Companies that run their own server rooms need a floor-standing 42U cabinet for 19-inch servers and switches. It stands indoors in a row of equal cabinets, or alone. An installer sets it down empty, levels it, earths it and loads it from the bottom up. Cables enter through floor or roof. Air flows from front to rear through two doors, and both sides must open by key. A tall door must stay shut along its whole edge.

We expect to sell 1,500 a year. We are an enclosure maker with cutting, forming, joining, machining and painting in house. Outside we buy castings, extrusions, mouldings, turned parts, springs, plating, locks and fasteners.

| Need | Target or limit |
|---|---|
| Equipment mounting | 42U to EIA-310 / IEC 60297 |
| Mounting depth, front to rear | any value from 600 to 740 mm |
| Body footprint, set by the row | 800 x 1000 mm |
| Doorway to pass upright, empty | 900 x 2100 mm |
| Folded handle, into the aisle | 25 mm at most |
| Equipment load, standing still | 1,200 kg |
| Empty mass | 140 kg at most |
| Tilt without falling, empty, doors open | 10 degrees |
| Free air opening, each door | 0.5 m² at least (5 kW of heat) |
| Protection | IP20: no 12.5 mm probe enters |
| Door opening angle | 160 degrees at least |
| Force to work the handle | 50 N at most |
| Pull at the handle's end, against its stops | 150 N without damage |
| Door key system | half cylinder 30/10, DIN 18252 |
| Fans added later, in the roof | 120 mm, holes 105 mm apart |
| Earthing | any panel to the earth point 0.1 ohm at most; 16 or more M5 leads |
| Works cost | 450 euros at most |

The designer's answer:

**What the numbers ask for**

Equipment of 1,200 kg and a cabinet of about 120 kg put 1,320 x 9.81 / 4 = 3.2 kN on each of four feet. The 42 units take 42 x 44.45 = 1,867 mm. The body is 800 mm wide but the equipment only 19 inches, so the load must cross more than 100 mm on each side to reach the corners. Removing 5 kW at a 15 K rise takes about 280 l/s, so the doors need a large open area.

**Main choices**

| Question | Chosen | Alternative, and why it loses |
|---|---|---|
| Frame | folded steel posts screwed to a floor pan and a roof pan | Aluminium profiles: dearer metal, a third of the stiffness, against a 450 euro limit |
| Standing height | pans 32 mm high, on feet | A 100 mm plinth under the feet leaves about 5 mm under the 2,100 mm doorway |
| Carrying the uprights | depth rails at three levels, with brackets | Cross-bars can only run above and below the equipment, so the uprights lose their middle support |
| Door openings | hexagons | Round holes of the same width and spacing give 0.53 m², barely above the 0.5 limit |
| Hinge | pivot in front of the door's face | A pivot behind the face drives the door's edge into the post before 160 degrees |
| Lock | cam at the handle, rods to top and bottom | A cam alone leaves the corners 0.9 to 1 m from any hold |

**Getting 1,200 kg to the floor**

Each upright hangs on three brackets. With 12 in all, an even share is 981 N. A triangular bracket bridges 106 mm from upright to depth rail.

The rail is a channel 40 mm high in 2.28 mm steel. Its worst case is a 600 mm mounting depth, where the brackets sit 167 mm in from the rail's end screws: 981 N x 167 mm / 1,260 mm³ = 130 MPa, against a yield of 350. This leaves out the twist from the brackets' overhang, which governs at the rail's screws (see the weak spots).

The rail's slots give 13.4 mm of travel to an M6 screw. A second pair of holes in each bracket, 13 mm along, covers the places between slots, so the depth has no steps.

Each end of a post fits onto a cast corner piece. This one casting has the post's spigot, the screw points of the pan and 30 mm of M12 thread for the foot. Feet 22 mm from the body's edges give a wide stance, with their 40 mm pads still under the body.

**A door that breathes**

The field has 40 x 160 cells, 10.3 mm across flats: 6,400 x 91.9 mm² = 0.59 m². The webs are 1.21 mm, one sheet thickness. Plain margins beside the field take the lock and a hat-section stiffener along the hinge edge.

The door lies flush in a rebate. It clears the pans by 3.5 mm at top and bottom, so the screws it passes over have heads only 1.5 mm high.

**Three holds from one quarter turn**

The key frees a lever, which springs out 30 degrees and then turns a spindle. A pinion of 12 mm pitch radius drives two toothed links in opposite directions, by 12 x π/2 = 18.9 mm. The rod tips reach 15.5 mm past the edges of the pans' lips, so they withdraw with 3.3 mm to spare. A cam on the same spindle goes behind the post's lip.

I allow 50 N along each rod and 20 N across its tip. At the lever's end, 116 mm from the axis, the rods need 2 x 50 x 12 / 116 = 10 N. The cam's friction comes on top.

**Sides, cables, fans, earth**

Each side panel stands on two hooks and closes with two keyed cam locks. The locks' heads are 3 mm high, and on flat panels they would hold the cabinets of a row 6 mm apart. So each lock sits in a dish 3.5 mm deep, and its cam is cranked 12 mm to reach back to the post's lip. Slit knockouts, held by 2 mm bridges, open the floor and roof for cables. The roof also has four fan seats. Earth leads join doors, sides, roof and lowest rails to the base, which carries a copper bar with 20 M5 threads. Paint is masked at the contacts.

**Materials and processes at 1,500 a year**

Folding needs no profile tooling, which suits the cost limit. Moulds are kept for small pieces that combine several jobs.

| Pieces | Material | Process and what it asks |
|---|---|---|
| Base, roof | steel DC01, 1.52 mm | punch, fold, powder coat; corner reliefs |
| Doors, stiffeners, side panels | steel DC01, 1.21 mm | punch, press the panels' dishes, fold, spot-weld the stiffeners, powder coat; webs no thinner than the sheet |
| Posts | S355, 2.28 mm | punch, fold, weld on rail seats, powder coat; room for the last bend's tool |
| Uprights, depth rails, brackets | S350GD (S355 class), 2.66 / 2.28 / 3.04 mm, zinc-coated | punch or stamp, fold; holes clear of bends |
| Corner pieces | aluminium A380 | die cast, drill, tap; draft, cored ribs |
| Lever, spindle, pinion, gear case | zinc | die cast; draft, even walls |
| Handle housing, cap, rod guides | PA6-GF30 | mould; no undercuts |
| Rod tips | acetal | mould, tap |
| Links; door cams | DC01; S355 | laser, then cut teeth or bend; zinc plate |
| Hinge leaves, panel cams | DC01 | stamp, zinc plate |
| Rods; hinge pins | S235; C10C | bend; cold head; zinc plate |
| Rail seats, nut plates | S235 bar | saw, drill, tap |
| Earth bar | copper | saw, drill, tap, plate |

Bought: levelling feet (8 kN), cam locks, half cylinders, clinch nuts and studs, screws, nuts, washers, standoffs, pivot pins, clips, rivets, buffers and earth leads. The lever spring is wound to order.

**Order of assembly**

1. Press in studs and nuts, weld, coat.
2. Screw the corner pieces into the base; add feet and earth bar.
3. Stand up the posts; fit the depth rails.
4. Fit the uprights with their brackets.
5. Fit the roof with its own corner pieces and tighten the posts.
6. Hang the side panels. At the bench, fit the doors' hinges, handles and pinions.
7. Hang the doors; fit their rods, gear cases, guides and cams; connect and test the earth leads.

**Check against the brief**

| Target | Verdict |
|---|---|
| 42U | 126 squares in each upright met; 450.2 mm clear against 450 as drawn, but the frame's tolerances have to be worked out |
| Depth 600 to 740 mm | met: stepless, up to 806 as drawn |
| Footprint | met: 800 x 1000, with the side panels' locks 0.5 mm below their faces |
| Doorway | met: 800 wide; 1,995 high, or 2,012 with the feet run out |
| Handle 25 mm | met: 19 |
| 1,200 kg | missed until the ties are worked out; then to be tested with them, and rated for 1,360 |
| 140 kg | to be weighed; estimate 121 before the ties |
| Tilt 10 degrees | to be tested; both doors open to the same side, estimate 12 |
| Air 0.5 m² | met: 0.59 |
| IP20 | door cells met at 10.3 mm; whole cabinet to be probed |
| Door 160 degrees | met: 187 alone; about 176 in a row, where it meets the next cabinet's lever |
| Handle 50 N | to be tested; estimate 25 |
| Handle 150 N | to be tested; 17.4 N·m puts about 80 MPa on the nylon stop; the outward pull on the lever's heel and pivot pin is still to be calculated |
| Half cylinder | met: 30 + 10 = 40 mm long, in a cut-out for the 17 x 33 mm profile |
| Fans | four seats with holes 105 mm apart met; they lie in a knockout, whose 2 mm bridges must be proved for running fans or made wider |
| Earth | 20 leads met; 0.1 ohm to be tested |
| 450 euros | not costed, which must be done before release; served by folded steel and shared castings |

**Weak spots still open**

- The load rating relies on equipment that ties the left uprights to the right ones. Without it, I estimate the stress at the rails' screws close to yield at 1,200 kg, and above it at the rated 1,360. Ties must join the left and right uprights above and below the equipment, front and rear. Their section and the stress left at those screws have to be worked out; they take some room from the cables, and the upper ones must pass below the roof's fans.
- Under full load the uprights may settle about 3 mm, out of 4 mm between the lowest unit and the base's lip.
- On a floor where only two diagonal feet bear, each sees (1,360 + 120) x 9.81 / 2 = 7.3 kN. That would overload a 5 kN foot by 45%, so the feet are rated at 8 kN, at some extra cost. Levelling is still part of the rating, and the cast corners must be tested well above that force.
- The rods hold the corners shut but do not resist prying: about 50 N at a tip bends one (235 MPa x 20 mm³ / 97 mm). To keep the whole edge shut, the rods must be thicker or their guides nearer the tips.
- Forcing the handle against a jammed rod can bend the rod or link, or strip the pinion. The drive needs a part that slips first.
- A door forced past its open stop bends its skin, from an estimated 25 N at the handle. A stay, or a plate behind the hinges, must take that force.

The model that follows still lacks the ties and these other changes. I will not release it without them.

design.py (build123d, millimetres) builds the pieces and their assembly, and ends with product, the parts list, where each made piece names the folder of its shop programs. Its other words: bodies: what moves as one, the first standing still; joins: how the copies of a body hold; joints: a tree, each at 0 in the pose drawn; stops: copies that meet at the end of a range; couples: gears, screws, belts and cables; springs: their two ends; cables: drawn only; order: each copy with the way it comes from, and how far; show: about six seconds of the product at work; carries: the load of its use; yearly: how many are made in a year; spec: the ratings, loads, sizes and flows of such a product. Part 1 of 2:

FILE: design.py
from math import acos, atan, copysign, cos, degrees, pi, radians, sin, sqrt, tan
from build123d import *
from build123d.topology import SkipClean

# Sheet gauges, and inner bend radii of one thickness (two on the thin panels)
THIN, PAN_T, CAM_T, FRAME_T, UPRIGHT_T, PLATE_T = 1.21, 1.52, 1.9, 2.28, 2.66, 3.04
THIN_R = 2 * THIN
DRAFT = 1

# Body. u and v run inward from a corner, across and along the cabinet
WIDTH, DEPTH, HEIGHT, FOOT_H = 800, 1000, 1963, 30
MID = FOOT_H + HEIGHT / 2
PAN_H, PAN_NOTCH, PAN_LIP = 32, 10, 12  # the lips stay clear of the lowest and highest unit
POST_W, POST_L = 34, HEIGHT - 2 * PAN_H
DOOR_REBATE, DOOR_LIP, SIDE_REBATE, SIDE_LIP = 22, 14, 16, 21  # the posts' section
LIP_BACK, LIP_V = SIDE_REBATE + FRAME_T, 46
FOOT_UV, BAY_V, RETURN_V = 22, 73, 60
RETURN_SCREW, FLOOR_SCREW = (62, 12), (10, 50)
LUG_SCREWS, LUG_T, SPIGOT_H, CAST_WALL = (44, 66), 4, 76, 3.5
CLINCH_HOLE, CORNER_PARTING = 8.7, 3.1
CORNER_PLAY = 0.5  # lets a corner slide under the coated return, which its screw then draws down
CORNER_DECK = PAN_H - PAN_T - CORNER_PLAY

# Knockouts and fan seats
SLIT, BRIDGE, KNOCK_L, KNOCK_W, SQUARE_Y = 3, 2, 380, 71, -197.5
SIDE_KNOCK, ROOF_KNOCK_Y, BASE_KNOCK_Y, BASE_KNOCK_W = (321, 201), 445.5, 280, 220
FAN_PITCH, FAN_HOLES = 170, 105  # seats for 120 mm fans
VENT, VENT_PITCH, VENT_COUNT = (3, 21.5), (6.5, 24.5), (16, 4)

# Uprights: rack 19 to EIA-310
U, UNITS, SQUARE, SQUARES_AT, COLUMNS, CLEAR = 44.45, 42, 9.5, (6.35, 22.225, 38.1), 465.1, 450.2
UPRIGHT_Y, UPRIGHT_L, UPRIGHT_W, UPRIGHT_D = 403, 1869, 32, 26
UPRIGHT_STEP = 17  # wide enough to clear the brake's die
TICK, TICK_X = (9, 1, 0.2), 20

# Depth rails and brackets
SEAT, SEAT_L, NUT_PLATE_T = 15.875, 30, 6.35  # tapped bars in the rails' channel
LEVELS, RAIL_X, RAIL_H, RAIL_LEG = (-871, 0, 871), WIDTH / 2 - LIP_BACK - SEAT - FRAME_T, 40, 13
SLOT, SLOT_PITCH, SLOT_COUNT, SLOT_ROWS = (19.4, 6.4), 26, 33, 15
BRACKET_X, BRACKET_Y, BRACKET_H, BRACKET_TOP = CLEAR / 2 + UPRIGHT_W, 377.5, 128, 22.5
BRACKET_W, BRACKET_NUTS, FIX_Y = RAIL_X - BRACKET_X, (17, 76, 117), 390
UPRIGHT_SCREWS = [z + BRACKET_TOP - n for z in LEVELS for n in BRACKET_NUTS if z + BRACKET_TOP - n > -UPRIGHT_L / 2]

# Side panels
LEAF_H, FOLD_NOTCH, PANEL_PLAY = POST_L - 7, 4, 0.3
PANEL_W, PANEL_LOCK = DEPTH - 2 * POST_W - 6, (430, 498)
HOOK_X, HOOK_W, HOOK_Z = 300, 24, 11.5
BARREL_D, BARREL_FLATS, BARREL_L, PLUG_DRIVE = 19, 16, 27, 8  # the standard 19 x 16 cut-out of a cam lock
DISH, DISH_R = 3.5, 14  # sinks the lock's head, 3 high, below the panel's face

# Doors: x toward the free edge, y up, z inward from the outer face
OPEN = 120
DOOR_W, DOOR_D, DOOR_RETURN = WIDTH - 2 * POST_W - 5, 20, 12
CELL, CELL_COLUMNS, BANDS, BAND_ROWS = 10.3, 40, 40, 4  # larger cells keep it 80% open with webs of one thickness
CELL_PITCH = CELL + THIN
COLUMN_PITCH = CELL_PITCH * sqrt(3) / 2
HAT_X, HAT_W, HAT_H, HAT_BRIM, DOOR_STUD_Y = -295, 20, 15, 13, 880
HINGE_X, HINGE_Y, HINGE_U, HINGE_SCREWS = -DOOR_W / 2 - 1.25, 828.5, 21, 30
HINGE_H, HINGE_W, HINGE_PIN, KNUCKLE_R, KNUCKLE_GAP, CURL, COLLAR_H = 56, 24, 6, 3.15, 0.4, 280, 2
HINGE_HOLE = WIDTH / 2 - HINGE_U + HINGE_X
PIN_HEAD, PIN_TAIL, CLIP_D, CLIP_T = (9, 2.5), 3.5, 5, 0.7
BUFFER_H = DOOR_REBATE - DOOR_D + 0.5  # the shut door squeezes it by a fifth

# Three-point lock, about the middle of the handle's cut-out
LOCK_X, CUTOUT, SPINDLE_Y, DRIVE = DOOR_W / 2 - 44, (25, 160), 50, 10
MODULE, TEETH, RACK_GAPS, BACKLASH = 1.5, 16, range(-5, 2), 0.15
PITCH_R = MODULE * TEETH / 2
STROKE = PITCH_R * pi / 2
ROD_D, ROD_Z, ROD_JOINT, ROD_FLAT, ROD_EYE, RIVET_D = 5.9, 4.7, 175, 16, 7, 3
ROD_CRANK, ROD_END, ROD_BEND, ROD_ANGLE = 886, 945, 10, 45
TIP_D, TIP_H, TIP_SEAT, TIP_CONE = 12, 20, 12, 9  # the thread M6 and the cone
TIP_Z = DOOR_REBATE + PAN_T + TIP_D / 2 + 0.3
GUIDES_Y, GUIDE_H, GUIDE_STUD, GUIDE_FLOOR = (-826, -226, 226, 826), 9, 12, 2.5
LINK_Z, LINK_W = ROD_Z + 0.2 * ROD_D, 7
LINK_BACK = PITCH_R - MODULE + LINK_W
CASE_W, CASE_L, CASE_Z, CASE_WALL = 2 * LINK_BACK + 0.9, 52, LINK_Z + PLATE_T + 0.3, 2
HUB_D, CASE_SCREWS, CAP_SCREWS = 18, (30, 70), (-75, -22)
CAM_Z, CAM_W, RAMP = DOOR_REBATE + FRAME_T + 0.1, 18, 20

# Swing handle, outside the door
HOUSING, HOUSING_T, RIM_Z, JOURNAL, STOP_R = (34, 176), 3, -15, 18, (11, 16)
FLANGE_Z, LEVER_Z, LEVER_FACE, LEVER_W, LEVER_ENDS = -6.5, -7.5, -19, 24, (-66.5, 70.5)
PIVOT_Y, PIVOT_Z, PIVOT_D, SWING = SPINDLE_Y + 7, -12.5, 3, 30
SPRING_D, SPRING_WIRE, SPRING_L, SPRING_FREE = 8, 0.9, 15, 24
CYLINDER_Y, CYLINDER_L, BIT_Z = -38, 40, LEVER_FACE + 30  # half cylinder 30/10 to DIN 18252
CYLINDER_SCREW_Y = CYLINDER_Y - 19

# Earthing
BAR, BAR_Y, BAR_SCREWS, BAR_POINTS, BAR_PITCH, BAR_FEED, STANDOFF = (380, 19.05, 6.35), 425, 290, 20, 13, 344, 12
BASE_STUDS = [(240, -445), (201, 262), (-201, 300), (201, -130), (160, -445), (137, 20), (-137, 20)]
PANEL_STUD, ROOF_STUD = (300, -915), (-240, -460)

LOW = (Align.CENTER, Align.CENTER, Align.MIN)


def bent(points, t):
    """Bent sheet: the points run along one skin, and the metal lies to their left."""
    points = [Vector(p) for p in points]
    ways = [(b - a).normalized() for a, b in zip(points, points[1:])]
    radius, sections = THIN_R if t == THIN else t, [(points[0], ways[0])]
    for corner, u, v in zip(points[1:], ways, ways[1:]):
        setback = (radius + t if u.cross(v).Z > 0 else radius) * (v - u).length / (v + u).length
        sections += [(corner - u * setback, u), (corner + v * setback, v)]
    sections += [(points[-1], ways[-1])]
    skins = [[p + Vector(-u.Y, u.X) * depth for p, u in sections] for depth in (0, t)]
    with BuildSketch() as sketch:
        with BuildLine():
            for skin in skins:
                for i, ends in enumerate(zip(skin, skin[1:])):
                    TangentArc(*ends, tangent=sections[i][1]) if i % 2 else Line(*ends)
            for end in 0, -1:
                Line(skins[0][end], skins[1][end])
        make_face()
    return sketch.sketch


def both_sides(edge):
    return [(-x, y) for x, y in reversed(edge)] + edge


def folded(plane, points, t, length):
    """A length of bent sheet, centred on the plane of its section."""
    with BuildPart() as piece:
        with BuildSketch(plane.offset(-length / 2)):
            add(bent(points, t))
        extrude(amount=length, dir=plane.z_dir)
    return piece.part


def peg(d, height, draft=DRAFT, mode=Mode.ADD):
    return Cone(d / 2, d / 2 - height * tan(radians(draft)), height, align=LOW, mode=mode)


def rounded(points, radius):
    with BuildSketch() as sketch:
        with BuildLine():
            FilletPolyline(*points, radius=radius, close=True)
        make_face()
    return sketch.sketch


# ---------------------------------------------------------------- frame

def knockout(x, y, length, width):
    """A slit round a blank that hangs on bridges in the middle of its shorter sides."""
    with BuildSketch() as sketch:
        with Locations((x, y)):
            Rectangle(length, width)
            Rectangle(length - 2 * SLIT, width - 2 * SLIT, mode=Mode.SUBTRACT)
            if length >= width:
                Rectangle(length, BRIDGE, mode=Mode.SUBTRACT)
            if width >= length:
                Rectangle(BRIDGE, width, mode=Mode.SUBTRACT)
    return sketch.sketch


def corner_grid(u, v):
    return GridLocations(WIDTH - 2 * u, DEPTH - 2 * v, 2, 2)


def pan():
    """The folded tray that roof and base share."""
    x, y = WIDTH / 2, DEPTH / 2
    sill, ledge = [(y, 0), (y, PAN_H)], WIDTH - 2 * POST_W - 1
    with BuildPart() as tray:
        add(folded(Plane.YZ, both_sides(sill), PAN_T, WIDTH - 2 * PAN_NOTCH))
        add(folded(Plane.XZ, both_sides([(x, 0), (x, PAN_H)]), PAN_T, DEPTH - 2 * PAN_NOTCH))
        with Locations((0, 0, PAN_H - 3 * PAN_T)):  # bend reliefs
            Box(ledge + 6, DEPTH, PAN_H, align=LOW, mode=Mode.SUBTRACT)
            Box(WIDTH, DEPTH - 2 * RETURN_V + 6, PAN_H, align=LOW, mode=Mode.SUBTRACT)
        add(folded(Plane.YZ, both_sides(sill + [(y - DOOR_REBATE + 2 * PAN_T, PAN_H)]), PAN_T, ledge))
        add(folded(Plane.YZ, both_sides(sill + [(y - DOOR_REBATE, PAN_H), (y - DOOR_REBATE, PAN_H + PAN_LIP)]), PAN_T, ledge - 2 * DOOR_LIP))
        add(folded(Plane.XZ, both_sides([(x, 0), (x, PAN_H), (x - SIDE_REBATE, PAN_H)]), PAN_T, DEPTH - 2 * RETURN_V))
        with BuildSketch(Plane.XY.offset(PAN_H)):
            with corner_grid(*RETURN_SCREW):
                Circle(5.5 / 2)
            with corner_grid(47, 11):
                Rectangle(7, 7)
        extrude(amount=-PAN_T, mode=Mode.SUBTRACT)
        with BuildSketch(Plane.YZ.shift_origin((0, 0, PAN_H / 2))):  # baying holes
            with GridLocations(DEPTH - 2 * BAY_V, 0, 2, 1):
                Circle(6.6 / 2)
        extrude(amount=x, both=True, mode=Mode.SUBTRACT)
        with BuildSketch():
            add(knockout(0, SQUARE_Y, KNOCK_L, KNOCK_L))
            with GridLocations(2 * SIDE_KNOCK[0], 2 * SIDE_KNOCK[1], 2, 2):
                add(knockout(0, 0, KNOCK_W, KNOCK_L))
            with GridLocations(616, 818, 2, 2):  # cage nuts for cover plates
                Rectangle(SQUARE, SQUARE)
            with Locations((0, SQUARE_Y)), PolarLocations(KNOCK_L / 2 + 10, 4), GridLocations(0, 200, 1, 2):
                Rectangle(SQUARE, SQUARE)
            with corner_grid(*FLOOR_SCREW):
                Circle(5.5 / 2)
        extrude(amount=PAN_T, mode=Mode.SUBTRACT)
    return tray.part


def make_base():
    with BuildPart() as base:
        add(pan())
        with BuildSketch():
            add(knockout(0, BASE_KNOCK_Y, KNOCK_L, BASE_KNOCK_W))
            with corner_grid(FOOT_UV, FOOT_UV):
                Circle(13 / 2)
            with Locations((0, BAR_Y)), GridLocations(BAR_SCREWS, 0, 2, 1):
                Circle(7.1 / 2)
            with Locations(BASE_STUDS):
                Circle(6 / 2)
        extrude(amount=PAN_T, mode=Mode.SUBTRACT)
        with BuildSketch(Plane.XY.offset(PAN_H)):  # slots for the panels' hooks
            with GridLocations(WIDTH - 2 * HOOK_Z + THIN, 2 * HOOK_X, 2, 2):
                Rectangle(2.5, HOOK_W + 1)
        extrude(amount=-PAN_T, mode=Mode.SUBTRACT)
    return base.part


def make_roof():
    with BuildPart() as roof:
        add(pan())
        with BuildSketch():
            add(knockout(0, ROOF_KNOCK_Y, KNOCK_L, KNOCK_W))
            with Locations((0, SQUARE_Y)), GridLocations(FAN_PITCH, FAN_PITCH, 2, 2):
                with GridLocations(*VENT_PITCH, *VENT_COUNT):
                    Rectangle(*VENT)
                with GridLocations(FAN_HOLES, FAN_HOLES, 2, 2):
                    Circle(4.5 / 2)
            with Locations(ROOF_STUD):
                Circle(6 / 2)
        extrude(amount=PAN_T, mode=Mode.SUBTRACT)
    return roof.part


LUG_Z = [s * (HEIGHT / 2 - w) for s in (-1, 1) for w in LUG_SCREWS]


def make_post():
    w = POST_W
    with BuildPart() as post:
        add(folded(Plane.XY, [(SIDE_REBATE, w + SIDE_LIP), (SIDE_REBATE, w), (0, w), (0, 0), (w, 0),
                              (w, DOOR_REBATE), (w + DOOR_LIP, DOOR_REBATE)], FRAME_T, POST_L))
        with BuildSketch(Plane.YZ.offset(SIDE_REBATE)), Locations([(LIP_V, z) for z in LUG_Z]):
            Circle(CLINCH_HOLE / 2)
        extrude(amount=FRAME_T, mode=Mode.SUBTRACT)
        with BuildSketch(Plane.XZ):
            with Locations((HINGE_U, -HINGE_Y), (HINGE_U, HINGE_Y)), GridLocations(0, HINGE_SCREWS, 1, 2):
                Circle(6.6 / 2)
        extrude(amount=-FRAME_T, mode=Mode.SUBTRACT)
    return post.part


def corner_casting():
    """Lies in the corner of a pan; its spigot, lug and ribs, in the post and the pan"""
    edge, deck, bore = CORNER_PARTING, CORNER_DECK, POST_W - FRAME_T - 0.25
    plan = rounded([(edge, edge), (69, edge), (69, 19), (38, 35), (28, 57), (edge, 57)], [4, 6, 5, 10, 5, 6])
    with BuildPart() as casting:
        for face in deck, PAN_T:
            with BuildSketch(Plane.XY.offset(edge)):
                add(plan)
            extrude(amount=face - edge, taper=DRAFT / 2)
        with BuildSketch(Plane.XY.offset(edge)):  # the post's seat, which shows in the pan's open corner
            with Locations((POST_W / 2 + 1, POST_W / 2 + 1)):
                RectangleRounded(POST_W - 1.2, POST_W - 1.2, 4)
        extrude(amount=PAN_H - edge, taper=DRAFT / 2)
        with BuildSketch(Plane.XY.offset(PAN_H)):
            with Locations((POST_W / 2, POST_W / 2)):
                RectangleRounded(2 * bore - POST_W, 2 * bore - POST_W, 4)
        extrude(amount=SPIGOT_H - PAN_H, taper=DRAFT / 2)
        with BuildSketch(Plane.XY.offset(deck)):
            with Locations((LIP_BACK + LUG_T / 2, LIP_V - 4)):
                RectangleRounded(LUG_T, 24, 1)
        extrude(amount=SPIGOT_H - deck, taper=DRAFT / 2)
        with BuildSketch(Plane.XY.offset(SPIGOT_H)):
            with Locations((POST_W / 2, POST_W / 2)):
                RectangleRounded(POST_W - 10, POST_W - 10, 2.5)
        extrude(amount=PAN_H - SPIGOT_H, taper=DRAFT, mode=Mode.SUBTRACT)
        fillet(casting.edges(Select.LAST).group_by(Axis.Z)[0], 1)
        with BuildSketch(Plane.XY.offset(PAN_T)) as cores:  # cored from below, between ribs and bosses
            Polygon((6, 6), (57.5, 6), (57.5, 21.5), (35.5, 32.5), (26, 54), (15, 54), (15, 45), (6, 45), align=None)
            with Locations((FOOT_UV, FOOT_UV)):
                Circle(9.5, mode=Mode.SUBTRACT)
                for angle in 40, 180, 270:
                    Rectangle(20, 3, angle, align=(Align.MIN, Align.CENTER), mode=Mode.SUBTRACT)
            fillet(cores.vertices(), 1.5)
        extrude(amount=deck - PAN_T - CAST_WALL, taper=DRAFT, mode=Mode.SUBTRACT)
        fillet(casting.edges(Select.LAST).group_by(Axis.Z)[-1], 0.8)
        for at, d in ((FOOT_UV, FOOT_UV), 9.6), (RETURN_SCREW, 3.9), (FLOOR_SCREW, 3.9):
            with Locations((*at, PAN_T)):
                peg(d, PAN_H - PAN_T, mode=Mode.SUBTRACT)
    return casting.part


def make_left_corner():
    with BuildPart() as corner:
        add(corner_casting())
        for at, d in ((FOOT_UV, FOOT_UV), 12), (RETURN_SCREW, 5), (FLOOR_SCREW, 5):
            with Locations(at):
                Cylinder(d / 2, PAN_H, align=LOW, mode=Mode.SUBTRACT)
        with Locations(Plane.YZ.offset(LIP_BACK)), Locations([(LIP_V, w) for w in LUG_SCREWS]):
            Cylinder(6.6 / 2, LUG_T, align=LOW, mode=Mode.SUBTRACT)
    return corner.part


def make_right_corner():
    return mirror(make_left_corner(), Plane.YZ)


# ---------------------------------------------------------------- equipment mounting

def make_depth_rail():
    """A slotted channel whose ends lie over the posts' seats; z points to the side panel."""
    with BuildPart() as rail:
        add(folded(Plane.YZ, both_sides([(RAIL_H / 2, 0), (RAIL_H / 2, RAIL_LEG)]), FRAME_T, DEPTH - 2 * LIP_V + 16))
        with BuildSketch():
            with GridLocations(SLOT_PITCH, SLOT_ROWS, SLOT_COUNT, 2):
                SlotOverall(*SLOT)
            with GridLocations(DEPTH - 2 * LIP_V, SLOT_ROWS, 2, 2):
                Circle(6.6 / 2)
        extrude(amount=FRAME_T, mode=Mode.SUBTRACT)
    return rail.part


def make_right_bracket():
    """A windowed triangle; its flanges stand toward the door, along z."""
    w, h, n, fix, shank = BRACKET_W, BRACKET_H, 7, FIX_Y - BRACKET_Y, BRACKET_TOP + RAIL_H / 2
    with BuildPart() as bracket:
        with BuildSketch():
            Polygon((n, -n), (n, -h), (20, -h), (31, -92), (w - 12, -shank), (w - n, -shank), (w - n, -n), align=None)
            add(rounded([(22, -11), (22, -86), (w - 13, -33)], 4), mode=Mode.SUBTRACT)
        extrude(amount=PLATE_T)
        add(folded(Plane.XZ.offset((h + n) / 2), [(0, fix + 11), (0, 0), (n, 0)], PLATE_T, h - n))
        add(folded(Plane.XZ.offset((shank + n) / 2), [(w - n, 0), (w, 0), (w, fix + 22)], PLATE_T, shank - n))
        add(folded(Plane.YZ.offset(w / 2), [(-n, 0), (0, 0), (0, 14)], PLATE_T, w - 2 * n))
        with BuildSketch(Plane.YZ), Locations([(-y, fix) for y in BRACKET_NUTS]):
            Circle(CLINCH_HOLE / 2)
        extrude(amount=PLATE_T, mode=Mode.SUBTRACT)
        with BuildSketch(Plane.YZ.offset(w)):  # the spare pair of holes reaches the places between two slots
            with Locations((-BRACKET_TOP, fix + SLOT_PITCH / 4)), GridLocations(SLOT_ROWS, SLOT_PITCH / 2, 2, 2):
                Circle(SLOT[1] / 2)
        extrude(amount=-PLATE_T, mode=Mode.SUBTRACT)
    return bracket.part


def make_left_bracket():
    return mirror(make_right_bracket(), Plane.YZ)


def tapped_bar(t):
    with BuildPart() as bar:
        with BuildSketch():
            Rectangle(SEAT, SEAT_L)
            with GridLocations(0, SLOT_ROWS, 1, 2):
                Circle(6 / 2, mode=Mode.SUBTRACT)
        extrude(amount=t)
    return bar.part


def make_rail_seat():
    return tapped_bar(SEAT)


def make_nut_plate():
    return tapped_bar(NUT_PLATE_T)


TICKS_Z = [U * (i - UNITS / 2) for i in range(1, UNITS)]


def make_upright():
    w, d = UPRIGHT_W, UPRIGHT_D
    with BuildPart() as upright:
        add(folded(Plane.XY, [(0, 0), (w, 0), (w, d), (w - UPRIGHT_STEP, d), (w - UPRIGHT_STEP, d + 22)], UPRIGHT_T, UPRIGHT_L))
        with BuildSketch(Plane.XZ):
            with Locations([((COLUMNS - CLEAR) / 2, U * (i - UNITS / 2) + z) for i in range(UNITS) for z in SQUARES_AT]):
                Rectangle(SQUARE, SQUARE)
        extrude(amount=-UPRIGHT_T, mode=Mode.SUBTRACT)
        with BuildSketch(Plane.XZ), Locations([(TICK_X, z) for z in TICKS_Z]):
            Rectangle(*TICK[:2])
        extrude(amount=-TICK[2], mode=Mode.SUBTRACT)
        with BuildSketch(Plane.YZ.offset(w)), Locations([(UPRIGHT_Y - FIX_Y, s * z) for z in UPRIGHT_SCREWS for s in (-1, 1)]):
            Circle(6.6 / 2)
        extrude(amount=-UPRIGHT_T, mode=Mode.SUBTRACT)
    return upright.part


def make_earth_bar():
    with BuildPart() as bar:
        with BuildSketch():
            Rectangle(*BAR[:2])
            for pitch, count, d in (BAR_PITCH, BAR_POINTS, 5), (BAR_SCREWS, 2, 5.5), (BAR_FEED, 2, 8.5):
                with GridLocations(pitch, 0, count, 1):
                    Circle(d / 2, mode=Mode.SUBTRACT)
        extrude(amount=BAR[2])
    return bar.part


# ---------------------------------------------------------------- side panels

def double_d(play):
    with BuildSketch() as sketch:
        Circle((BARREL_D + play) / 2)
        Rectangle(BARREL_FLATS + play, 2 * BARREL_D, mode=Mode.INTERSECT)
    return sketch.sketch


def lock_dish():
    """A round dish with sloping walls, and a rim that lies in the panel's sheet."""
    edge = DISH_R + DISH
    with BuildPart() as dish:
        with BuildSketch(Plane.XZ):
            add(bent([(0, DISH), (DISH_R, DISH), (edge, 0), (edge + 4, 0)], THIN))
        revolve(axis=Axis.Z)
    return dish.part

def make_side_panel():
    x, y, rim, n = PANEL_W / 2, LEAF_H / 2, SIDE_REBATE - PANEL_PLAY, 2 * FOLD_NOTCH
    dish = lock_dish()
    with BuildPart() as panel:
        add(folded(Plane.XZ, both_sides([(x, 0), (x, rim)]), THIN, LEAF_H - n))
        add(folded(Plane.YZ, both_sides([(y, 0), (y, rim)]), THIN, PANEL_W - n))
        with Locations([(at, -y, HOOK_Z - THIN - THIN_R) for at in (-x, -HOOK_X, HOOK_X, x)]):  # room for hooks and the posts' nuts
            Box(HOOK_W + 18, 4 * THIN, rim, align=LOW, mode=Mode.SUBTRACT)
        for at in -HOOK_X, HOOK_X:  # hooks, whose shoulders stand on the base
            for reach, w in (POST_L / 2, HOOK_W + 12), (POST_L / 2 + 8, HOOK_W):
                add(folded(Plane.YZ.offset(at), [(-reach, HOOK_Z - THIN), (-y, HOOK_Z - THIN), (-y, 4)], THIN, w))
        with Locations((0, PANEL_LOCK[1])), GridLocations(2 * PANEL_LOCK[0], 0, 2, 1):
            Cylinder(DISH_R + DISH + 3, THIN, align=LOW, mode=Mode.SUBTRACT)
            add(dish)
        with BuildSketch():
            with Locations((0, PANEL_LOCK[1])), GridLocations(2 * PANEL_LOCK[0], 0, 2, 1):
                add(double_d(0.3))
            with Locations(PANEL_STUD):
                Circle(6 / 2)
        extrude(amount=DISH + THIN, mode=Mode.SUBTRACT)
    return panel.part


def make_panel_cam():
    hub, tongue = BARREL_L, LIP_BACK + PANEL_PLAY - DISH
    with BuildPart() as cam:
        add(folded(Plane.XZ, [(-9, hub), (11, hub), (11, tongue), (29, tongue), (39, tongue + 10 * tan(radians(RAMP)))], CAM_T, 16))
        with Locations((0, 0, hub)):
            Box(PLUG_DRIVE + 0.15, PLUG_DRIVE + 0.15, CAM_T, align=LOW, mode=Mode.SUBTRACT)
    return cam.part

# ---------------------------------------------------------------- doors

def door_leaf():
    x, y, n = DOOR_W / 2, LEAF_H / 2, 2 * FOLD_NOTCH
    with BuildPart() as leaf:
        add(folded(Plane.XZ, both_sides([(x, 0), (x, DOOR_D), (x - DOOR_RETURN, DOOR_D)]), THIN, LEAF_H - n))
        add(folded(Plane.YZ, both_sides([(y, 0), (y, DOOR_D)]), THIN, DOOR_W - n))
        with Locations((-x, 0, DOOR_D - FOLD_NOTCH)), GridLocations(0, 2 * HINGE_Y, 1, 2):  # room for the hinge screws' key
            Box(4 * DOOR_RETURN, HINGE_SCREWS + 18, DOOR_D, align=LOW, mode=Mode.SUBTRACT)
        with BuildSketch():
            with Locations((LOCK_X, 0)):
                Rectangle(*CUTOUT)
            with Locations([(LOCK_X + GUIDE_STUD, at) for at in GUIDES_Y]):
                Circle(4 / 2)
            with Locations((HINGE_X + HINGE_HOLE, 0)), GridLocations(0, 2 * HINGE_Y, 1, 2), GridLocations(0, HINGE_SCREWS, 1, 2):
                Circle(5.5 / 2)
        extrude(amount=THIN, mode=Mode.SUBTRACT)
        with BuildSketch(Plane.XZ), Locations((-x + 35, 12)):
            Circle(7 / 2)
        extrude(amount=y, both=True, mode=Mode.SUBTRACT)
    return leaf.part


def cell_centre(column, row):
    return Vector((column - (CELL_COLUMNS - 1) / 2) * COLUMN_PITCH, (row - BANDS * BAND_ROWS / 2 + column % 2 / 2 + 1 / 4) * CELL_PITCH)


def band(rows, cells=()):
    """The lowest rows of the perforated field, bounded along the middle of its webs."""
    low, high = ([cell_centre(c, row) + (s * COLUMN_PITCH / 3, -CELL_PITCH / 2) for c in range(-1, CELL_COLUMNS + 1) for s in (-1, 1)] for row in (0, rows))
    return Solid.extrude(Face(Wire.make_polygon(low + high[::-1]), cells), (0, 0, THIN))


def make_door():
    """The leaf with its honeycomb, which is one band of cells, repeated."""
    corners = [Vector(CELL / sqrt(3), 0).rotate(Axis.Z, a) for a in range(0, 360, 60)]
    webs = band(BAND_ROWS, [Wire.make_polygon([cell_centre(c, r) + p for p in corners]) for c in range(CELL_COLUMNS) for r in range(BAND_ROWS)])
    frame = door_leaf() - band(BANDS * BAND_ROWS)
    with SkipClean():
        return frame.fuse(*[Pos(0, i * BAND_ROWS * CELL_PITCH) * webs for i in range(BANDS)], glue=True)


def make_stiffener():
    hat = both_sides([(HAT_W / 2 - THIN, HAT_H - THIN), (HAT_W / 2 - THIN, 0), (HAT_W / 2 + HAT_BRIM, 0)])
    with BuildPart() as stiffener:
        add(folded(Plane.XZ, hat, THIN, LEAF_H - 10))
        with GridLocations(0, 2 * DOOR_STUD_Y, 1, 2):
            Cylinder(6 / 2, HAT_H, align=LOW, mode=Mode.SUBTRACT)
    return stiffener.part


def make_hinge_leaf():
    """Two curled knuckles; the same leaf turned end for end fills the gaps between them."""
    r, outer, knuckle = KNUCKLE_R, KNUCKLE_R + PLATE_T, HINGE_H / 4
    with BuildPart() as leaf:
        with BuildSketch(Plane.XY.offset(r)):
            with Locations(((HINGE_W + outer + 0.5) / 2, 0)):
                Rectangle(HINGE_W - outer - 0.5, HINGE_H - KNUCKLE_GAP)
            with Locations((0, -1.5 * knuckle), (0, knuckle / 2)):
                Rectangle(HINGE_HOLE, knuckle - KNUCKLE_GAP, align=(Align.MIN, Align.CENTER))
        extrude(amount=PLATE_T)
        revolve(leaf.faces().filter_by(Axis.X).group_by(Axis.X)[0], Axis((0, 0, 0), (0, -1, 0)), CURL)
        with Locations((HINGE_HOLE, 0, r - COLLAR_H)), GridLocations(0, HINGE_SCREWS, 1, 2):  # tapped collars
            Cylinder((5 + PLATE_T) / 2, COLLAR_H, align=LOW)
            Cylinder(5 / 2, COLLAR_H + PLATE_T, align=LOW, mode=Mode.SUBTRACT)
    return leaf.part


def make_hinge_pin():
    with BuildPart() as pin:
        Cylinder(PIN_HEAD[0] / 2, PIN_HEAD[1], align=LOW)
        with Locations((0, 0, -HINGE_H - PIN_TAIL)):
            Cylinder(HINGE_PIN / 2, HINGE_H + PIN_TAIL, align=LOW)
        chamfer(pin.edges().group_by(Axis.Z)[0] + pin.edges().group_by(Axis.Z)[-1], 0.6)
        with BuildSketch(Plane.XY.offset(-HINGE_H)):
            Circle(HINGE_PIN / 2)
            Circle(CLIP_D / 2, mode=Mode.SUBTRACT)
        extrude(amount=-CLIP_T - 0.05, mode=Mode.SUBTRACT)
    return pin.part


# ---------------------------------------------------------------- swing handle

def cylinder_profile(play):
    """DIN 18252: 17 across the plug, 10 across the web, 33 high."""
    with BuildSketch() as sketch:
        with Locations((0, CYLINDER_Y)):
            Circle((17 + play) / 2)
        with Locations((0, CYLINDER_Y - 12)):
            SlotOverall(25 + play, 10 + play, rotation=90)
    return sketch.sketch


def make_handle_housing():
    with BuildPart() as housing:
        with BuildSketch():
            RectangleRounded(*HOUSING, 6)
        extrude(amount=RIM_Z, taper=DRAFT)
        with BuildPart(mode=Mode.SUBTRACT) as recess:  # the lever lies here
            with BuildSketch(Plane.XY.offset(RIM_Z)), Locations((0, 8)):
                RectangleRounded(LEVER_W + 3.4, HOUSING[1] + 9, 3)
            extrude(amount=-RIM_Z - HOUSING_T, taper=DRAFT)
            fillet(recess.edges().group_by(Axis.Z)[-1], 0.8)
        with BuildSketch(Plane.XY.offset(RIM_Z)), Locations((0, SPINDLE_Y + 25)):  # open where the lever turns
            Rectangle(2 * HOUSING[0], 102)
        extrude(amount=-RIM_Z - HOUSING_T, taper=DRAFT, mode=Mode.SUBTRACT)
        with BuildSketch(Plane.XY.offset(-HOUSING_T)), Locations((0, SPINDLE_Y)):  # ends the quarter turn both ways
            Circle(STOP_R[1])
            Circle(STOP_R[0], mode=Mode.SUBTRACT)
            Rectangle(*HOUSING, align=(Align.MIN, Align.MAX), mode=Mode.INTERSECT)
        extrude(amount=FLANGE_Z + HOUSING_T + 0.2, taper=DRAFT / 2)
        with Locations((0, 2 - CUTOUT[1] / 2)):  # keeps the lower end in the middle of the cut-out
            Box(CUTOUT[0] - 0.4, 3, 2.5, align=LOW)
        with Locations((0, SPINDLE_Y)):
            peg(CUTOUT[0] - 0.4, LINK_Z - 0.2)
        with Locations([(0, y) for y in CASE_SCREWS + CAP_SCREWS]):
            peg(7.5, CASE_Z)
        with BuildSketch(), Locations((-10.9, CYLINDER_Y - 2)):  # the cylinder's bit catches behind this rib
            Rectangle(2.8, 20)
        extrude(amount=BIT_Z - 4, taper=DRAFT)
        with Locations((0, SPINDLE_Y, -HOUSING_T)):
            peg(JOURNAL + 0.25, LINK_Z + HOUSING_T, DRAFT / 2, Mode.SUBTRACT)
        with BuildSketch(), Locations((1.35, CYLINDER_Y - 10)):
            RectangleRounded(21.7, 40, 2)
        extrude(amount=-HOUSING_T, taper=DRAFT, mode=Mode.SUBTRACT)
        with Locations([(0, y, -1) for y in CASE_SCREWS + CAP_SCREWS]):
            peg(2.8, CASE_Z + 1, -DRAFT / 2, Mode.SUBTRACT)
    return housing.part


def lever_hull():
    with BuildPart() as hull:
        with BuildSketch(Plane.XY.offset(LEVER_Z)):
            add(rounded(both_sides([(9.5, LEVER_ENDS[0]), (LEVER_W / 2, CYLINDER_Y), (LEVER_W / 2, LEVER_ENDS[1])]), 3))
        extrude(amount=LEVER_FACE - LEVER_Z, taper=DRAFT)
        fillet(hull.edges().group_by(Axis.Z)[0], 2)
    return hull.part


def lever_casting():
    neck, tail = CYLINDER_Y + 11, LEVER_ENDS[1] - 2
    with BuildPart() as lever:
        add(lever_hull())
        with BuildSketch(Plane.XY.offset(LEVER_Z)), Locations((0, (neck + tail) / 2)):
            RectangleRounded(LEVER_W - 5, tail - neck, 1.5)
        extrude(amount=LEVER_FACE - LEVER_Z + 2, taper=DRAFT, mode=Mode.SUBTRACT)
        fillet(lever.edges(Select.LAST).group_by(Axis.Z)[0], 0.8)
        with BuildSketch(Plane.XY.offset(LEVER_Z)), Locations((7, CYLINDER_SCREW_Y)):  # ear for the cylinder's screw
            Rectangle(3.6, 13)
        extrude(amount=BIT_Z + 5.5 - LEVER_Z, taper=DRAFT / 2)
        with BuildSketch(Plane.XY.offset(LEVER_Z)):
            add(cylinder_profile(0.4))
        extrude(amount=LEVER_FACE - LEVER_Z, taper=DRAFT / 2, mode=Mode.SUBTRACT)
        with Locations((0, SPINDLE_Y, LEVER_FACE + 2)):  # seats the spring
            peg(SPRING_D - 2 * SPRING_WIRE - 0.6, 2.5, 10)
        with Locations(Pos(0, PIVOT_Y, PIVOT_Z) * Rot(-SWING, 0, 0) * Pos(0, 0, FLANGE_Z - PIVOT_Z)):  # the heel lands on the spindle
            Box(2 * LEVER_W, 40, 20, align=LOW, mode=Mode.SUBTRACT)
    return lever.part


def make_handle_lever():
    with BuildPart() as lever:
        add(lever_casting())
        with Locations(Plane.YZ):
            with Locations((PIVOT_Y, PIVOT_Z)):
                Cylinder(PIVOT_D / 2, LEVER_W, mode=Mode.SUBTRACT)
            with Locations((CYLINDER_SCREW_Y, BIT_Z)):
                Cylinder(5.3 / 2, LEVER_W, mode=Mode.SUBTRACT)
    return lever.part


SPINDLE_END, SPINDLE_TAP, SPRING_SEAT = CAM_Z + PLATE_T - 0.3, 12, LEVER_FACE + 2 + SPRING_L


def spindle_casting():
    with BuildPart() as spindle:
        with BuildSketch(Plane.XY.offset(-HOUSING_T)) as flange:  # the flange's larger half meets the housing's stop, and bears the lever's heel
            Rectangle(2 * STOP_R[1], 20, align=(Align.CENTER, Align.MIN))
            fillet(flange.vertices().group_by(Axis.Y)[-1], 6)
        extrude(amount=FLANGE_Z + HOUSING_T, taper=DRAFT / 2)
        with BuildSketch(Plane.XY.offset(-HOUSING_T)):
            Circle(STOP_R[0] - 0.4)
        extrude(amount=FLANGE_Z + HOUSING_T, taper=DRAFT / 2)
        with BuildSketch(Plane.XY.offset(FLANGE_Z)), Locations((0, PIVOT_Y - SPINDLE_Y + 3.2)), GridLocations(14.2, 0, 2, 1):
            RectangleRounded(4.2, 15, 0.8, align=(Align.CENTER, Align.MAX))
        extrude(amount=PIVOT_Z - FLANGE_Z - 3, taper=DRAFT)
        with Locations((0, 0, -HOUSING_T)):
            peg(JOURNAL, LINK_Z + HOUSING_T, DRAFT / 2)
        with BuildSketch(Plane.XY.offset(LINK_Z)):
            RectangleRounded(DRIVE, DRIVE, 0.8)
        extrude(amount=SPINDLE_END - LINK_Z, taper=DRAFT / 2)
        with Locations((0, 0, FLANGE_Z)):
            peg(SPRING_D + 1, SPRING_SEAT - FLANGE_Z, 2 * DRAFT, Mode.SUBTRACT)
        with Locations((0, 0, SPRING_SEAT)):
            peg(2.6, SPINDLE_END - SPRING_SEAT, -DRAFT / 2, Mode.SUBTRACT)
    return spindle.part


def make_spindle():
    with BuildPart() as spindle:
        add(spindle_casting())
        for d, depth in (3.3, SPINDLE_TAP + 4), (4, SPINDLE_TAP):
            with Locations((0, 0, SPINDLE_END - depth)):
                Cylinder(d / 2, depth, align=LOW, mode=Mode.SUBTRACT)
        with Locations(Plane.YZ), Locations((PIVOT_Y - SPINDLE_Y, PIVOT_Z)):
            Cylinder(PIVOT_D / 2 + 0.1, LEVER_W, mode=Mode.SUBTRACT)
    return spindle.part


def cap_hull(inset=0):
    with BuildPart() as hull:
        for w, l, z0, z1 in (34, 68, THIN, CASE_Z), (32, 43, CASE_Z, LEVER_FACE + CYLINDER_L + 1):
            with BuildSketch(Plane.XY.offset(z0)), Locations((-2, sum(CAP_SCREWS) / 2)):
                RectangleRounded(w - 2 * inset, l - 2 * inset, 4 - inset)
            extrude(amount=z1 + CASE_WALL - z0 - inset, taper=DRAFT)
        fillet(hull.edges().group_by(Axis.Z)[-1], 3 - inset)
    return hull.part


def make_handle_cap():
    """Covers the cylinder inside the door, and clamps the housing's lower end."""
    with BuildPart() as cap:
        add(cap_hull())
        add(cap_hull(CASE_WALL), mode=Mode.SUBTRACT)
        with Locations([(0, y, CASE_Z) for y in CAP_SCREWS]):
            Cylinder(3.8 / 2, CASE_WALL, align=LOW, mode=Mode.SUBTRACT)
    return cap.part


# ---------------------------------------------------------------- rod drive, about the spindle

def case_hull():
    with BuildPart() as hull:
        with BuildSketch(Plane.XY.offset(THIN)):
            RectangleRounded(CASE_W + 2 * CASE_WALL, CASE_L + 2 * CASE_WALL, 1.5)
        extrude(amount=CASE_Z + CASE_WALL - THIN, taper=DRAFT)
    return hull.part


def make_gear_case():
    with BuildPart() as case:
        add(case_hull())
        with BuildSketch(Plane.XY.offset(THIN)):
            Rectangle(CASE_W, CASE_L)
            with GridLocations(CASE_W - LINK_W - 1, 0, 2, 1):  # gates for the links
                Rectangle(LINK_W + 1, 2 * CASE_L)
        extrude(amount=CASE_Z - THIN, taper=DRAFT, mode=Mode.SUBTRACT)
        with BuildSketch(Plane.XY.offset(CASE_Z)):
            Circle(HUB_D / 2 + 0.15)
            with Locations([(0, y - SPINDLE_Y) for y in CASE_SCREWS]):
                Circle(3.8 / 2)
        extrude(amount=CASE_WALL, mode=Mode.SUBTRACT)
    return case.part


def make_pinion():
    base, root, tip = PITCH_R * cos(radians(20)), PITCH_R - 1.25 * MODULE, PITCH_R + MODULE

    def flank(r, side):
        pressure = acos(min(base / r, 1))
        half = (pi * MODULE / 2 - BACKLASH) / (2 * PITCH_R) + tan(radians(20)) - radians(20) - tan(pressure) + pressure
        return r * cos(half), side * r * sin(half)

    with BuildSketch() as tooth:
        with BuildLine():
            for side in -1, 1:
                Polyline((0, 0), flank(base, side))
                ThreePointArc(*[flank(r, side) for r in (base, PITCH_R, tip)])
            Line(flank(tip, -1), flank(tip, 1))
        make_face()
    with BuildPart() as pinion:
        with BuildSketch(Plane.XY.offset(LINK_Z)):
            Circle(root)
            with PolarLocations(0, TEETH):
                add(tooth.sketch)
        extrude(amount=3)
        with Locations((0, 0, LINK_Z + 3)):
            peg(HUB_D, CAM_Z - LINK_Z - 3, DRAFT / 2)
        with BuildSketch(Plane.XY.offset(LINK_Z)):
            Rectangle(DRIVE + 0.15, DRIVE + 0.15)
        extrude(amount=CAM_Z - LINK_Z, taper=DRAFT / 2, mode=Mode.SUBTRACT)
    return pinion.part


def link_blank(steps, eye):
    """A strip that leaves the pinion downward, and steps sideways (y, by) to the line of the rods."""
    inner, outer = [(LINK_BACK - LINK_W, 9)], [(LINK_BACK, 9)]
    for y, by in steps:
        for edge, lag in (inner, by > 0), (outer, by < 0):
            x = edge[-1][0]
            edge += [(x, y - 3 * lag), (x + by, y - 3 * lag - abs(by) / 2)]
    with BuildPart() as link:
        with BuildSketch():
            Polygon(*inner, (inner[-1][0], eye), (outer[-1][0], eye), *reversed(outer), align=None)
            with Locations((0, eye)):
                Circle(6)
                Circle((RIVET_D + 0.1) / 2, mode=Mode.SUBTRACT)
        extrude(amount=PLATE_T)
    return link.part


def toothed(blank):
    half, slope = pi * MODULE / 4, MODULE * tan(radians(20))
    root, tip = PITCH_R + 1.25 * MODULE, PITCH_R - MODULE
    with BuildPart() as link:
        add(blank)
        with BuildSketch(), Locations([(0, i * pi * MODULE) for i in RACK_GAPS]):
            Polygon((tip, -half - slope), (root, 1.25 * slope - half), (root, half - 1.25 * slope), (tip, half + slope), align=None)
        extrude(amount=PLATE_T, mode=Mode.SUBTRACT)
    return link.part


RACK_X = LINK_BACK - LINK_W / 2
UPPER_LINK = [(-60, -RACK_X)], SPINDLE_Y - ROD_JOINT
LOWER_LINK = [(-52, 5.5), (-170, -RACK_X - 5.5)], -SPINDLE_Y - ROD_JOINT


def make_upper_link():
    return toothed(link_blank(*UPPER_LINK))


def make_lower_link():
    return toothed(link_blank(*LOWER_LINK))


def make_door_cam():
    """Its tongue has a ramp that draws the door shut."""
    with BuildPart() as cam:
        add(folded(Plane.XZ, [(0, 0), (40, 0), (50, 10 * tan(radians(RAMP)))], PLATE_T, CAM_W))
        with BuildSketch() as tail:
            Rectangle(28, CAM_W, 220, align=(Align.MIN, Align.CENTER))
            fillet(tail.vertices().sort_by_distance((0, 0))[2:], 3)
            Circle(CAM_W / 2)
        extrude(amount=PLATE_T)
        Box(DRIVE - 0.1, DRIVE - 0.1, PLATE_T, align=LOW, mode=Mode.SUBTRACT)
    return cam.part


ROD_RISE = TIP_Z - ROD_Z


def make_rod():
    """Along y from its flattened eye; the far end is threaded M6."""
    start, crank, neck = -ROD_EYE, ROD_CRANK - ROD_JOINT, ROD_FLAT - ROD_EYE + 1.2 * ROD_D
    with BuildPart() as rod:
        with BuildLine(Plane.YZ):
            FilletPolyline((neck, 0), (crank, 0), (crank + ROD_RISE / tan(radians(ROD_ANGLE)), ROD_RISE),
                           (ROD_END - ROD_JOINT, ROD_RISE), radius=ROD_BEND)
        with BuildSketch(Plane.XZ.offset(-neck)):
            Circle(ROD_D / 2)
        sweep()
        with BuildSketch(Plane.XZ.offset(-neck)):
            Circle(ROD_D / 2)
        with BuildSketch(Plane.XZ.offset(-start - ROD_FLAT)) as flat:
            Rectangle(1.96 * ROD_D, 0.4 * ROD_D)
        loft()
        extrude(flat.sketch, amount=ROD_FLAT, dir=(0, -1, 0))
        Cylinder((RIVET_D + 0.1) / 2, ROD_D, mode=Mode.SUBTRACT)
    return rod.part


def tip_moulding():
    """Its cone meets the pan's lip, and draws the door in or thrusts it off."""
    with BuildPart() as tip:
        peg(TIP_D, TIP_H)
        chamfer(tip.edges().group_by(Axis.Z)[-1], TIP_CONE / 2, TIP_CONE, reference=tip.faces().sort_by(Axis.Z)[-1])
        peg(4.8, TIP_SEAT + 3.5, mode=Mode.SUBTRACT)
    return tip.part


def make_rod_tip():
    with BuildPart() as tip:
        add(tip_moulding())
        for d, depth in (5, TIP_SEAT + 2), (6, TIP_SEAT):
            Cylinder(d / 2, depth, align=LOW, mode=Mode.SUBTRACT)
    return tip.part


def guide_hull():
    with BuildPart() as hull:
        with BuildSketch(), Locations((7.5, 0)):
            RectangleRounded(27, 28, 2)
        extrude(amount=GUIDE_H, taper=DRAFT)
    return hull.part


def make_rod_guide():
    """A saddle over the rod, with a well for its nut; it stands on the door's inner face."""
    r, axis = ROD_D / 2 + 0.25, ROD_Z - THIN
    with BuildPart() as guide:
        add(guide_hull())
        with BuildSketch(Plane.XY.offset(GUIDE_H)), Locations((GUIDE_STUD, 0)):
            RectangleRounded(13, 23.5, 1.5)
        extrude(amount=GUIDE_FLOOR - GUIDE_H, taper=DRAFT, mode=Mode.SUBTRACT)
        fillet(guide.edges(Select.LAST).group_by(Axis.Z)[0], 1)
        with BuildSketch(Plane.XZ):
            Polygon((-r - 0.1, 0), (r + 0.1, 0), (r, axis), (-r, axis), align=None)
            with Locations((0, axis)):
                Circle(r)
        extrude(amount=15, both=True, mode=Mode.SUBTRACT)
        with Locations((GUIDE_STUD, 0)):
            Cylinder(4.3 / 2, GUIDE_FLOOR, align=LOW, mode=Mode.SUBTRACT)
    return guide.part


def make_lever_spring():
    return ring(SPRING_D, SPRING_D - 2 * SPRING_WIRE, SPRING_L)


# ---------------------------------------------------------------- bought parts

def ring(outer, bore, height):
    with BuildPart() as part:
        Cylinder(outer / 2, height, align=LOW)
        Cylinder(bore / 2, height, align=LOW, mode=Mode.SUBTRACT)
    return part.part


def make_screw(d, length, head, height, key):
    with BuildPart() as screw:
        with BuildSketch(Plane.XZ):
            with BuildLine():
                Polyline((0.2 * head, height), (0, height), (0, -length), (0.38 * d, -length), (d / 2, 0.12 * d - length),
                         (d / 2, 0), (head / 2, 0), (head / 2, 0.15 * height))
                RadiusArc((0.2 * head, height), (head / 2, 0.15 * height), 0.55 * head)
            make_face()
        revolve(axis=Axis.Z)
        with BuildSketch(Plane.XY.offset(height)):
            RegularPolygon(key / 2, 6, major_radius=False)
        extrude(amount=-0.6 * height, mode=Mode.SUBTRACT)
    return screw.part


def make_pan_screw():
    """M5 x 10 with an ultra-low head, which the door swings over."""
    with BuildPart() as screw:
        Cylinder(9 / 2, 1.5, align=LOW)
        Cylinder(5 / 2, 10, align=(Align.CENTER, Align.CENTER, Align.MAX))
        chamfer(screw.edges().group_by(Axis.Z)[0] + screw.edges().group_by(Axis.Z)[-1], 0.5)
        with BuildSketch(screw.faces().sort_by(Axis.Z)[-1]):
            RegularPolygon(3 / 2, 6, major_radius=False)
        extrude(amount=-2, mode=Mode.SUBTRACT)
    return screw.part


def make_nut(d, flats, height):
    with BuildPart() as nut:
        with BuildSketch():
            RegularPolygon(flats / 2, 6, major_radius=False)
            Circle(d / 2, mode=Mode.SUBTRACT)
        extrude(amount=height)
    return nut.part


def make_flange_nut():
    with BuildPart() as nut:
        add(make_nut(6, 10, 6))
        add(ring(14.2, 6, 1.1))
    return nut.part


def make_lock_nut():
    with BuildPart() as nut:
        add(make_nut(4, 7, 3.2))
        add(ring(6.4, 4, 5))
    return nut.part


def make_rivet(d, grip):
    with BuildPart() as rivet:
        with BuildSketch(Plane.XZ):
            with BuildLine():
                Polyline((0.875 * d, 0), (d / 2, 0), (d / 2, -grip), (0.875 * d, -grip))
                RadiusArc((0.875 * d, -grip), (0, -grip - 0.6 * d), 0.94 * d)
                Line((0, -grip - 0.6 * d), (0, 0.6 * d))
                RadiusArc((0, 0.6 * d), (0.875 * d, 0), 0.94 * d)
            make_face()
        revolve(axis=Axis.Z)
    return rivet.part


def make_clinch_nut():
    with BuildPart() as nut:
        add(ring(11, 6, 4))
        with Locations((0, 0, -0.9)):
            add(ring(CLINCH_HOLE, 6, 0.9))
    return nut.part


def make_stud(d, length):
    with BuildPart() as stud:
        Cylinder(d / 2, length, align=LOW)
        chamfer(stud.edges().group_by(Axis.Z)[-1], 0.5)
    return stud.part


def make_spare_stud():
    with BuildPart() as stud:
        add(make_stud(6, 20))
        Cylinder(6.09 / 2, THIN, align=LOW)  # over the ribs that clinch into the sheet
    return stud.part

def make_clip():
    with BuildPart() as clip:
        add(ring(11, CLIP_D, CLIP_T))
        Box(6, 0.85 * CLIP_D, CLIP_T, align=(Align.MIN, Align.CENTER, Align.MIN), mode=Mode.SUBTRACT)
    return clip.part


def make_ring_lug():
    with BuildPart() as lug:
        add(ring(11, 6.4, 1))
        with Locations((10, 0)):
            Box(12, 4, 1, align=LOW)
        with Locations((14, 0)):
            Box(6, 5.5, 5.5, align=LOW)
    return lug.part


def make_buffer():
    with BuildPart() as buffer:
        Cone(4.2, 5, BUFFER_H, align=(Align.CENTER, Align.CENTER, Align.MAX))
    return buffer.part


def make_foot_pad():
    with BuildPart() as pad:
        with BuildSketch(Plane.XZ):
            Polygon((0, 0), (20, 0), (20, 3), (11, 10), (0, 10), align=None)
        revolve(axis=Axis.Z)
    return pad.part


def make_foot_stem():
    with BuildPart() as stem:
        with BuildSketch(Plane.XY.offset(10)):
            RegularPolygon(17 / 2, 6, major_radius=False)
        extrude(amount=7)
        with Locations((0, 0, 17)):
            add(make_stud(12, 50))
    return stem.part


def make_lock_barrel():
    with BuildPart() as barrel:
        with BuildSketch():
            add(double_d(0))
        extrude(amount=BARREL_L - 0.3)
        Cone(10, 11.5, 3, align=(Align.CENTER, Align.CENTER, Align.MAX))
        Cylinder(13.2 / 2, 2 * BARREL_L, mode=Mode.SUBTRACT)
    return barrel.part


def make_lock_plug():
    with BuildPart() as plug:
        with Locations((0, 0, -3)):
            Cylinder(13 / 2, BARREL_L + 3, align=LOW)
            Box(2, 8, 15, align=LOW, mode=Mode.SUBTRACT)
        with Locations((0, 0, BARREL_L)):
            Box(PLUG_DRIVE, PLUG_DRIVE, CAM_T - 0.2, align=LOW)
            Cylinder(4 / 2, 20, mode=Mode.SUBTRACT)
    return plug.part


def make_cylinder_body():
    with BuildPart() as body:
        with BuildSketch(Plane.XY.offset(LEVER_FACE)):
            add(cylinder_profile(0))
        extrude(amount=CYLINDER_L)
        with Locations((0, CYLINDER_Y, BIT_Z)):
            Cylinder(15.3, 8, mode=Mode.SUBTRACT)
            Cylinder(13.2 / 2, 2 * CYLINDER_L, mode=Mode.SUBTRACT)
        with Locations(Plane.YZ), Locations((CYLINDER_SCREW_Y, BIT_Z)):
            Cylinder(5 / 2, 10, mode=Mode.SUBTRACT)
    return body.part

def make_cylinder_plug():
    with BuildPart() as plug:
        with Locations((0, 0, LEVER_FACE)):
            Cylinder(13 / 2, CYLINDER_L, align=LOW)
            Box(8, 2, 20, align=LOW, mode=Mode.SUBTRACT)
        with Locations((0, 0, BIT_Z)):
            Cylinder(16.6 / 2, 7.6)
            Box(14.7, 5.6, 7.6, align=(Align.MAX, Align.CENTER, Align.CENTER))
    return plug.part


# ---------------------------------------------------------------- places

def facing(at, z, x=None):
    return Location(Plane(at, x_dir=x, z_dir=z))


def within(frames, *places):
    return [frame * place for frame in frames for place in places]


CENTRE = Pos(0, 0, MID)
TURNS = [CENTRE, CENTRE * Rot(0, 0, 180)]
FLIPS = TURNS + [CENTRE * Rot(0, 180, 0), CENTRE * Rot(180, 0, 0)]
PANS = within(FLIPS, Pos(0, 0, -HEIGHT / 2))
POSTS = within(FLIPS, Pos(-WIDTH / 2, -DEPTH / 2))
FEET = [Pos(x * (WIDTH / 2 - FOOT_UV), y * (DEPTH / 2 - FOOT_UV)) for x in (-1, 1) for y in (-1, 1)]
STATIONS = [(turn, side) for side in (1, -1) for turn in TURNS]  # the four uprights, right-handed ones first
PANELS = within(TURNS, facing((-WIDTH / 2, 0, 0), (1, 0, 0), (0, 1, 0)))
PANEL_LOCKS = within(PANELS, Pos(*PANEL_LOCK, DISH), Pos(-PANEL_LOCK[0], PANEL_LOCK[1], DISH) * Rot(0, 0, 180))
OPENINGS = within([FLIPS[0], FLIPS[3]], facing((0, -DEPTH / 2, 0), (0, 1, 0), (-1, 0, 0)))  # the rear leaf hangs inverted
AXIS = Pos(HINGE_X, 0, -KNUCKLE_R - PLATE_T)
DOORS = [OPENINGS[0] * AXIS * Rot(0, OPEN, 0) * AXIS.inverse(), OPENINGS[1]]
HINGES = [AXIS * Pos(0, y) for y in (-HINGE_Y, HINGE_Y)]
FIXED_LEAVES = within(within(OPENINGS, *HINGES), Rot(0, 0, 180))
MOVING_LEAVES = within(DOORS, *HINGES)
PINS = [Pos(leaf.position) * Pos(0, 0, (HINGE_H - KNUCKLE_GAP) / 2) for leaf in FIXED_LEAVES]
LOCKS = [DOORS[0] * Pos(LOCK_X, 0), DOORS[1] * Pos(LOCK_X, 0) * Rot(0, 0, 180)]
SPINDLES = within(LOCKS, Pos(0, SPINDLE_Y))
RODS = within(within(LOCKS, Pos(), Rot(0, 0, 180)), Pos(0, ROD_JOINT, ROD_Z))
GUIDES = within(DOORS, *[Pos(LOCK_X, y, THIN) for y in GUIDES_Y])
DOOR_STUDS = within(DOORS, *[Pos(HAT_X, y, HAT_H) for y in (-DOOR_STUD_Y, DOOR_STUD_Y)])
PANEL_STUDS = within(PANELS, Pos(*PANEL_STUD) * Rot(0, 0, 180))
ROOF_STUDS = [PANS[2] * Pos(*ROOF_STUD) * Rot(0, 0, 180)]
RAIL_STUDS = within(TURNS, facing((RAIL_X + FRAME_T, 0, LEVELS[0] - SLOT_ROWS / 2), (-1, 0, 0), (0, 0, -1)))
FLOOR_STUDS = [Pos(x, y, FOOT_H) * Rot(0, 0, 0 if x > 0 else 180) for x, y in BASE_STUDS]
LEAD_STUDS = [DOOR_STUDS[0] * Rot(0, 0, 180), DOOR_STUDS[3]]
LUGS = [*within(LEAD_STUDS + PANEL_STUDS, Pos(0, 0, THIN)), *within(ROOF_STUDS, Pos(0, 0, PAN_T)),
        *within(RAIL_STUDS, Pos(0, 0, FRAME_T)), *within(FLOOR_STUDS, Pos(0, 0, PAN_T))]
SEATS = within(POSTS, *[facing((LIP_BACK, LIP_V, z), (1, 0, 0), (0, 1, 0)) for z in LEVELS])
BAR_FEET = [Pos(s * BAR_SCREWS / 2, BAR_Y, FOOT_H) for s in (-1, 1)]

AT = {
    "Post": POSTS,
    "Left corner": within(PANS, Pos(-WIDTH / 2, -DEPTH / 2)),
    "Right corner": within(PANS, Pos(WIDTH / 2, -DEPTH / 2)),
    "Pan screw": within(PANS, *[facing((s * (WIDTH / 2 - u), v - DEPTH / 2, w), (0, 0, way)) for s in (-1, 1)
                                for (u, v), w, way in ((RETURN_SCREW, PAN_H, 1), (FLOOR_SCREW, 0, -1))]),
    "Lug screw": within(POSTS, *[facing((LIP_BACK + LUG_T - (HEIGHT / 2 - abs(z) - PAN_H - 2) * tan(radians(DRAFT / 2)), LIP_V, z), (1, 0, 0)) for z in LUG_Z]),
    "Post nut": within(POSTS, *[facing((SIDE_REBATE, LIP_V, z), (-1, 0, 0)) for z in LUG_Z]),
    "Foot pad": FEET, "Foot stem": FEET, "Foot nut": within(FEET, Pos(0, 0, FOOT_H - 6)),
    "Depth rail": within(TURNS, *[facing((RAIL_X, 0, z), (1, 0, 0), (0, 1, 0)) for z in LEVELS]),
    "Rail seat": SEATS, "Rail screw": within(SEATS, *[Pos(0, row * SLOT_ROWS / 2, SEAT + FRAME_T) for row in (-1, 1)]),
    "Upright": within(FLIPS, Pos(CLEAR / 2, -UPRIGHT_Y)),
    "Right bracket": within(TURNS, *[facing((BRACKET_X, -BRACKET_Y, z + BRACKET_TOP), (0, -1, 0), (1, 0, 0)) for z in LEVELS]),
    "Left bracket": within(TURNS, *[facing((-BRACKET_X, -BRACKET_Y, z + BRACKET_TOP), (0, -1, 0), (1, 0, 0)) for z in LEVELS]),
    "Clinch nut": [turn * facing((s * (BRACKET_X + PLATE_T), -FIX_Y, z + BRACKET_TOP - n), (s, 0, 0))
                   for turn, s in STATIONS for z in LEVELS for n in BRACKET_NUTS],
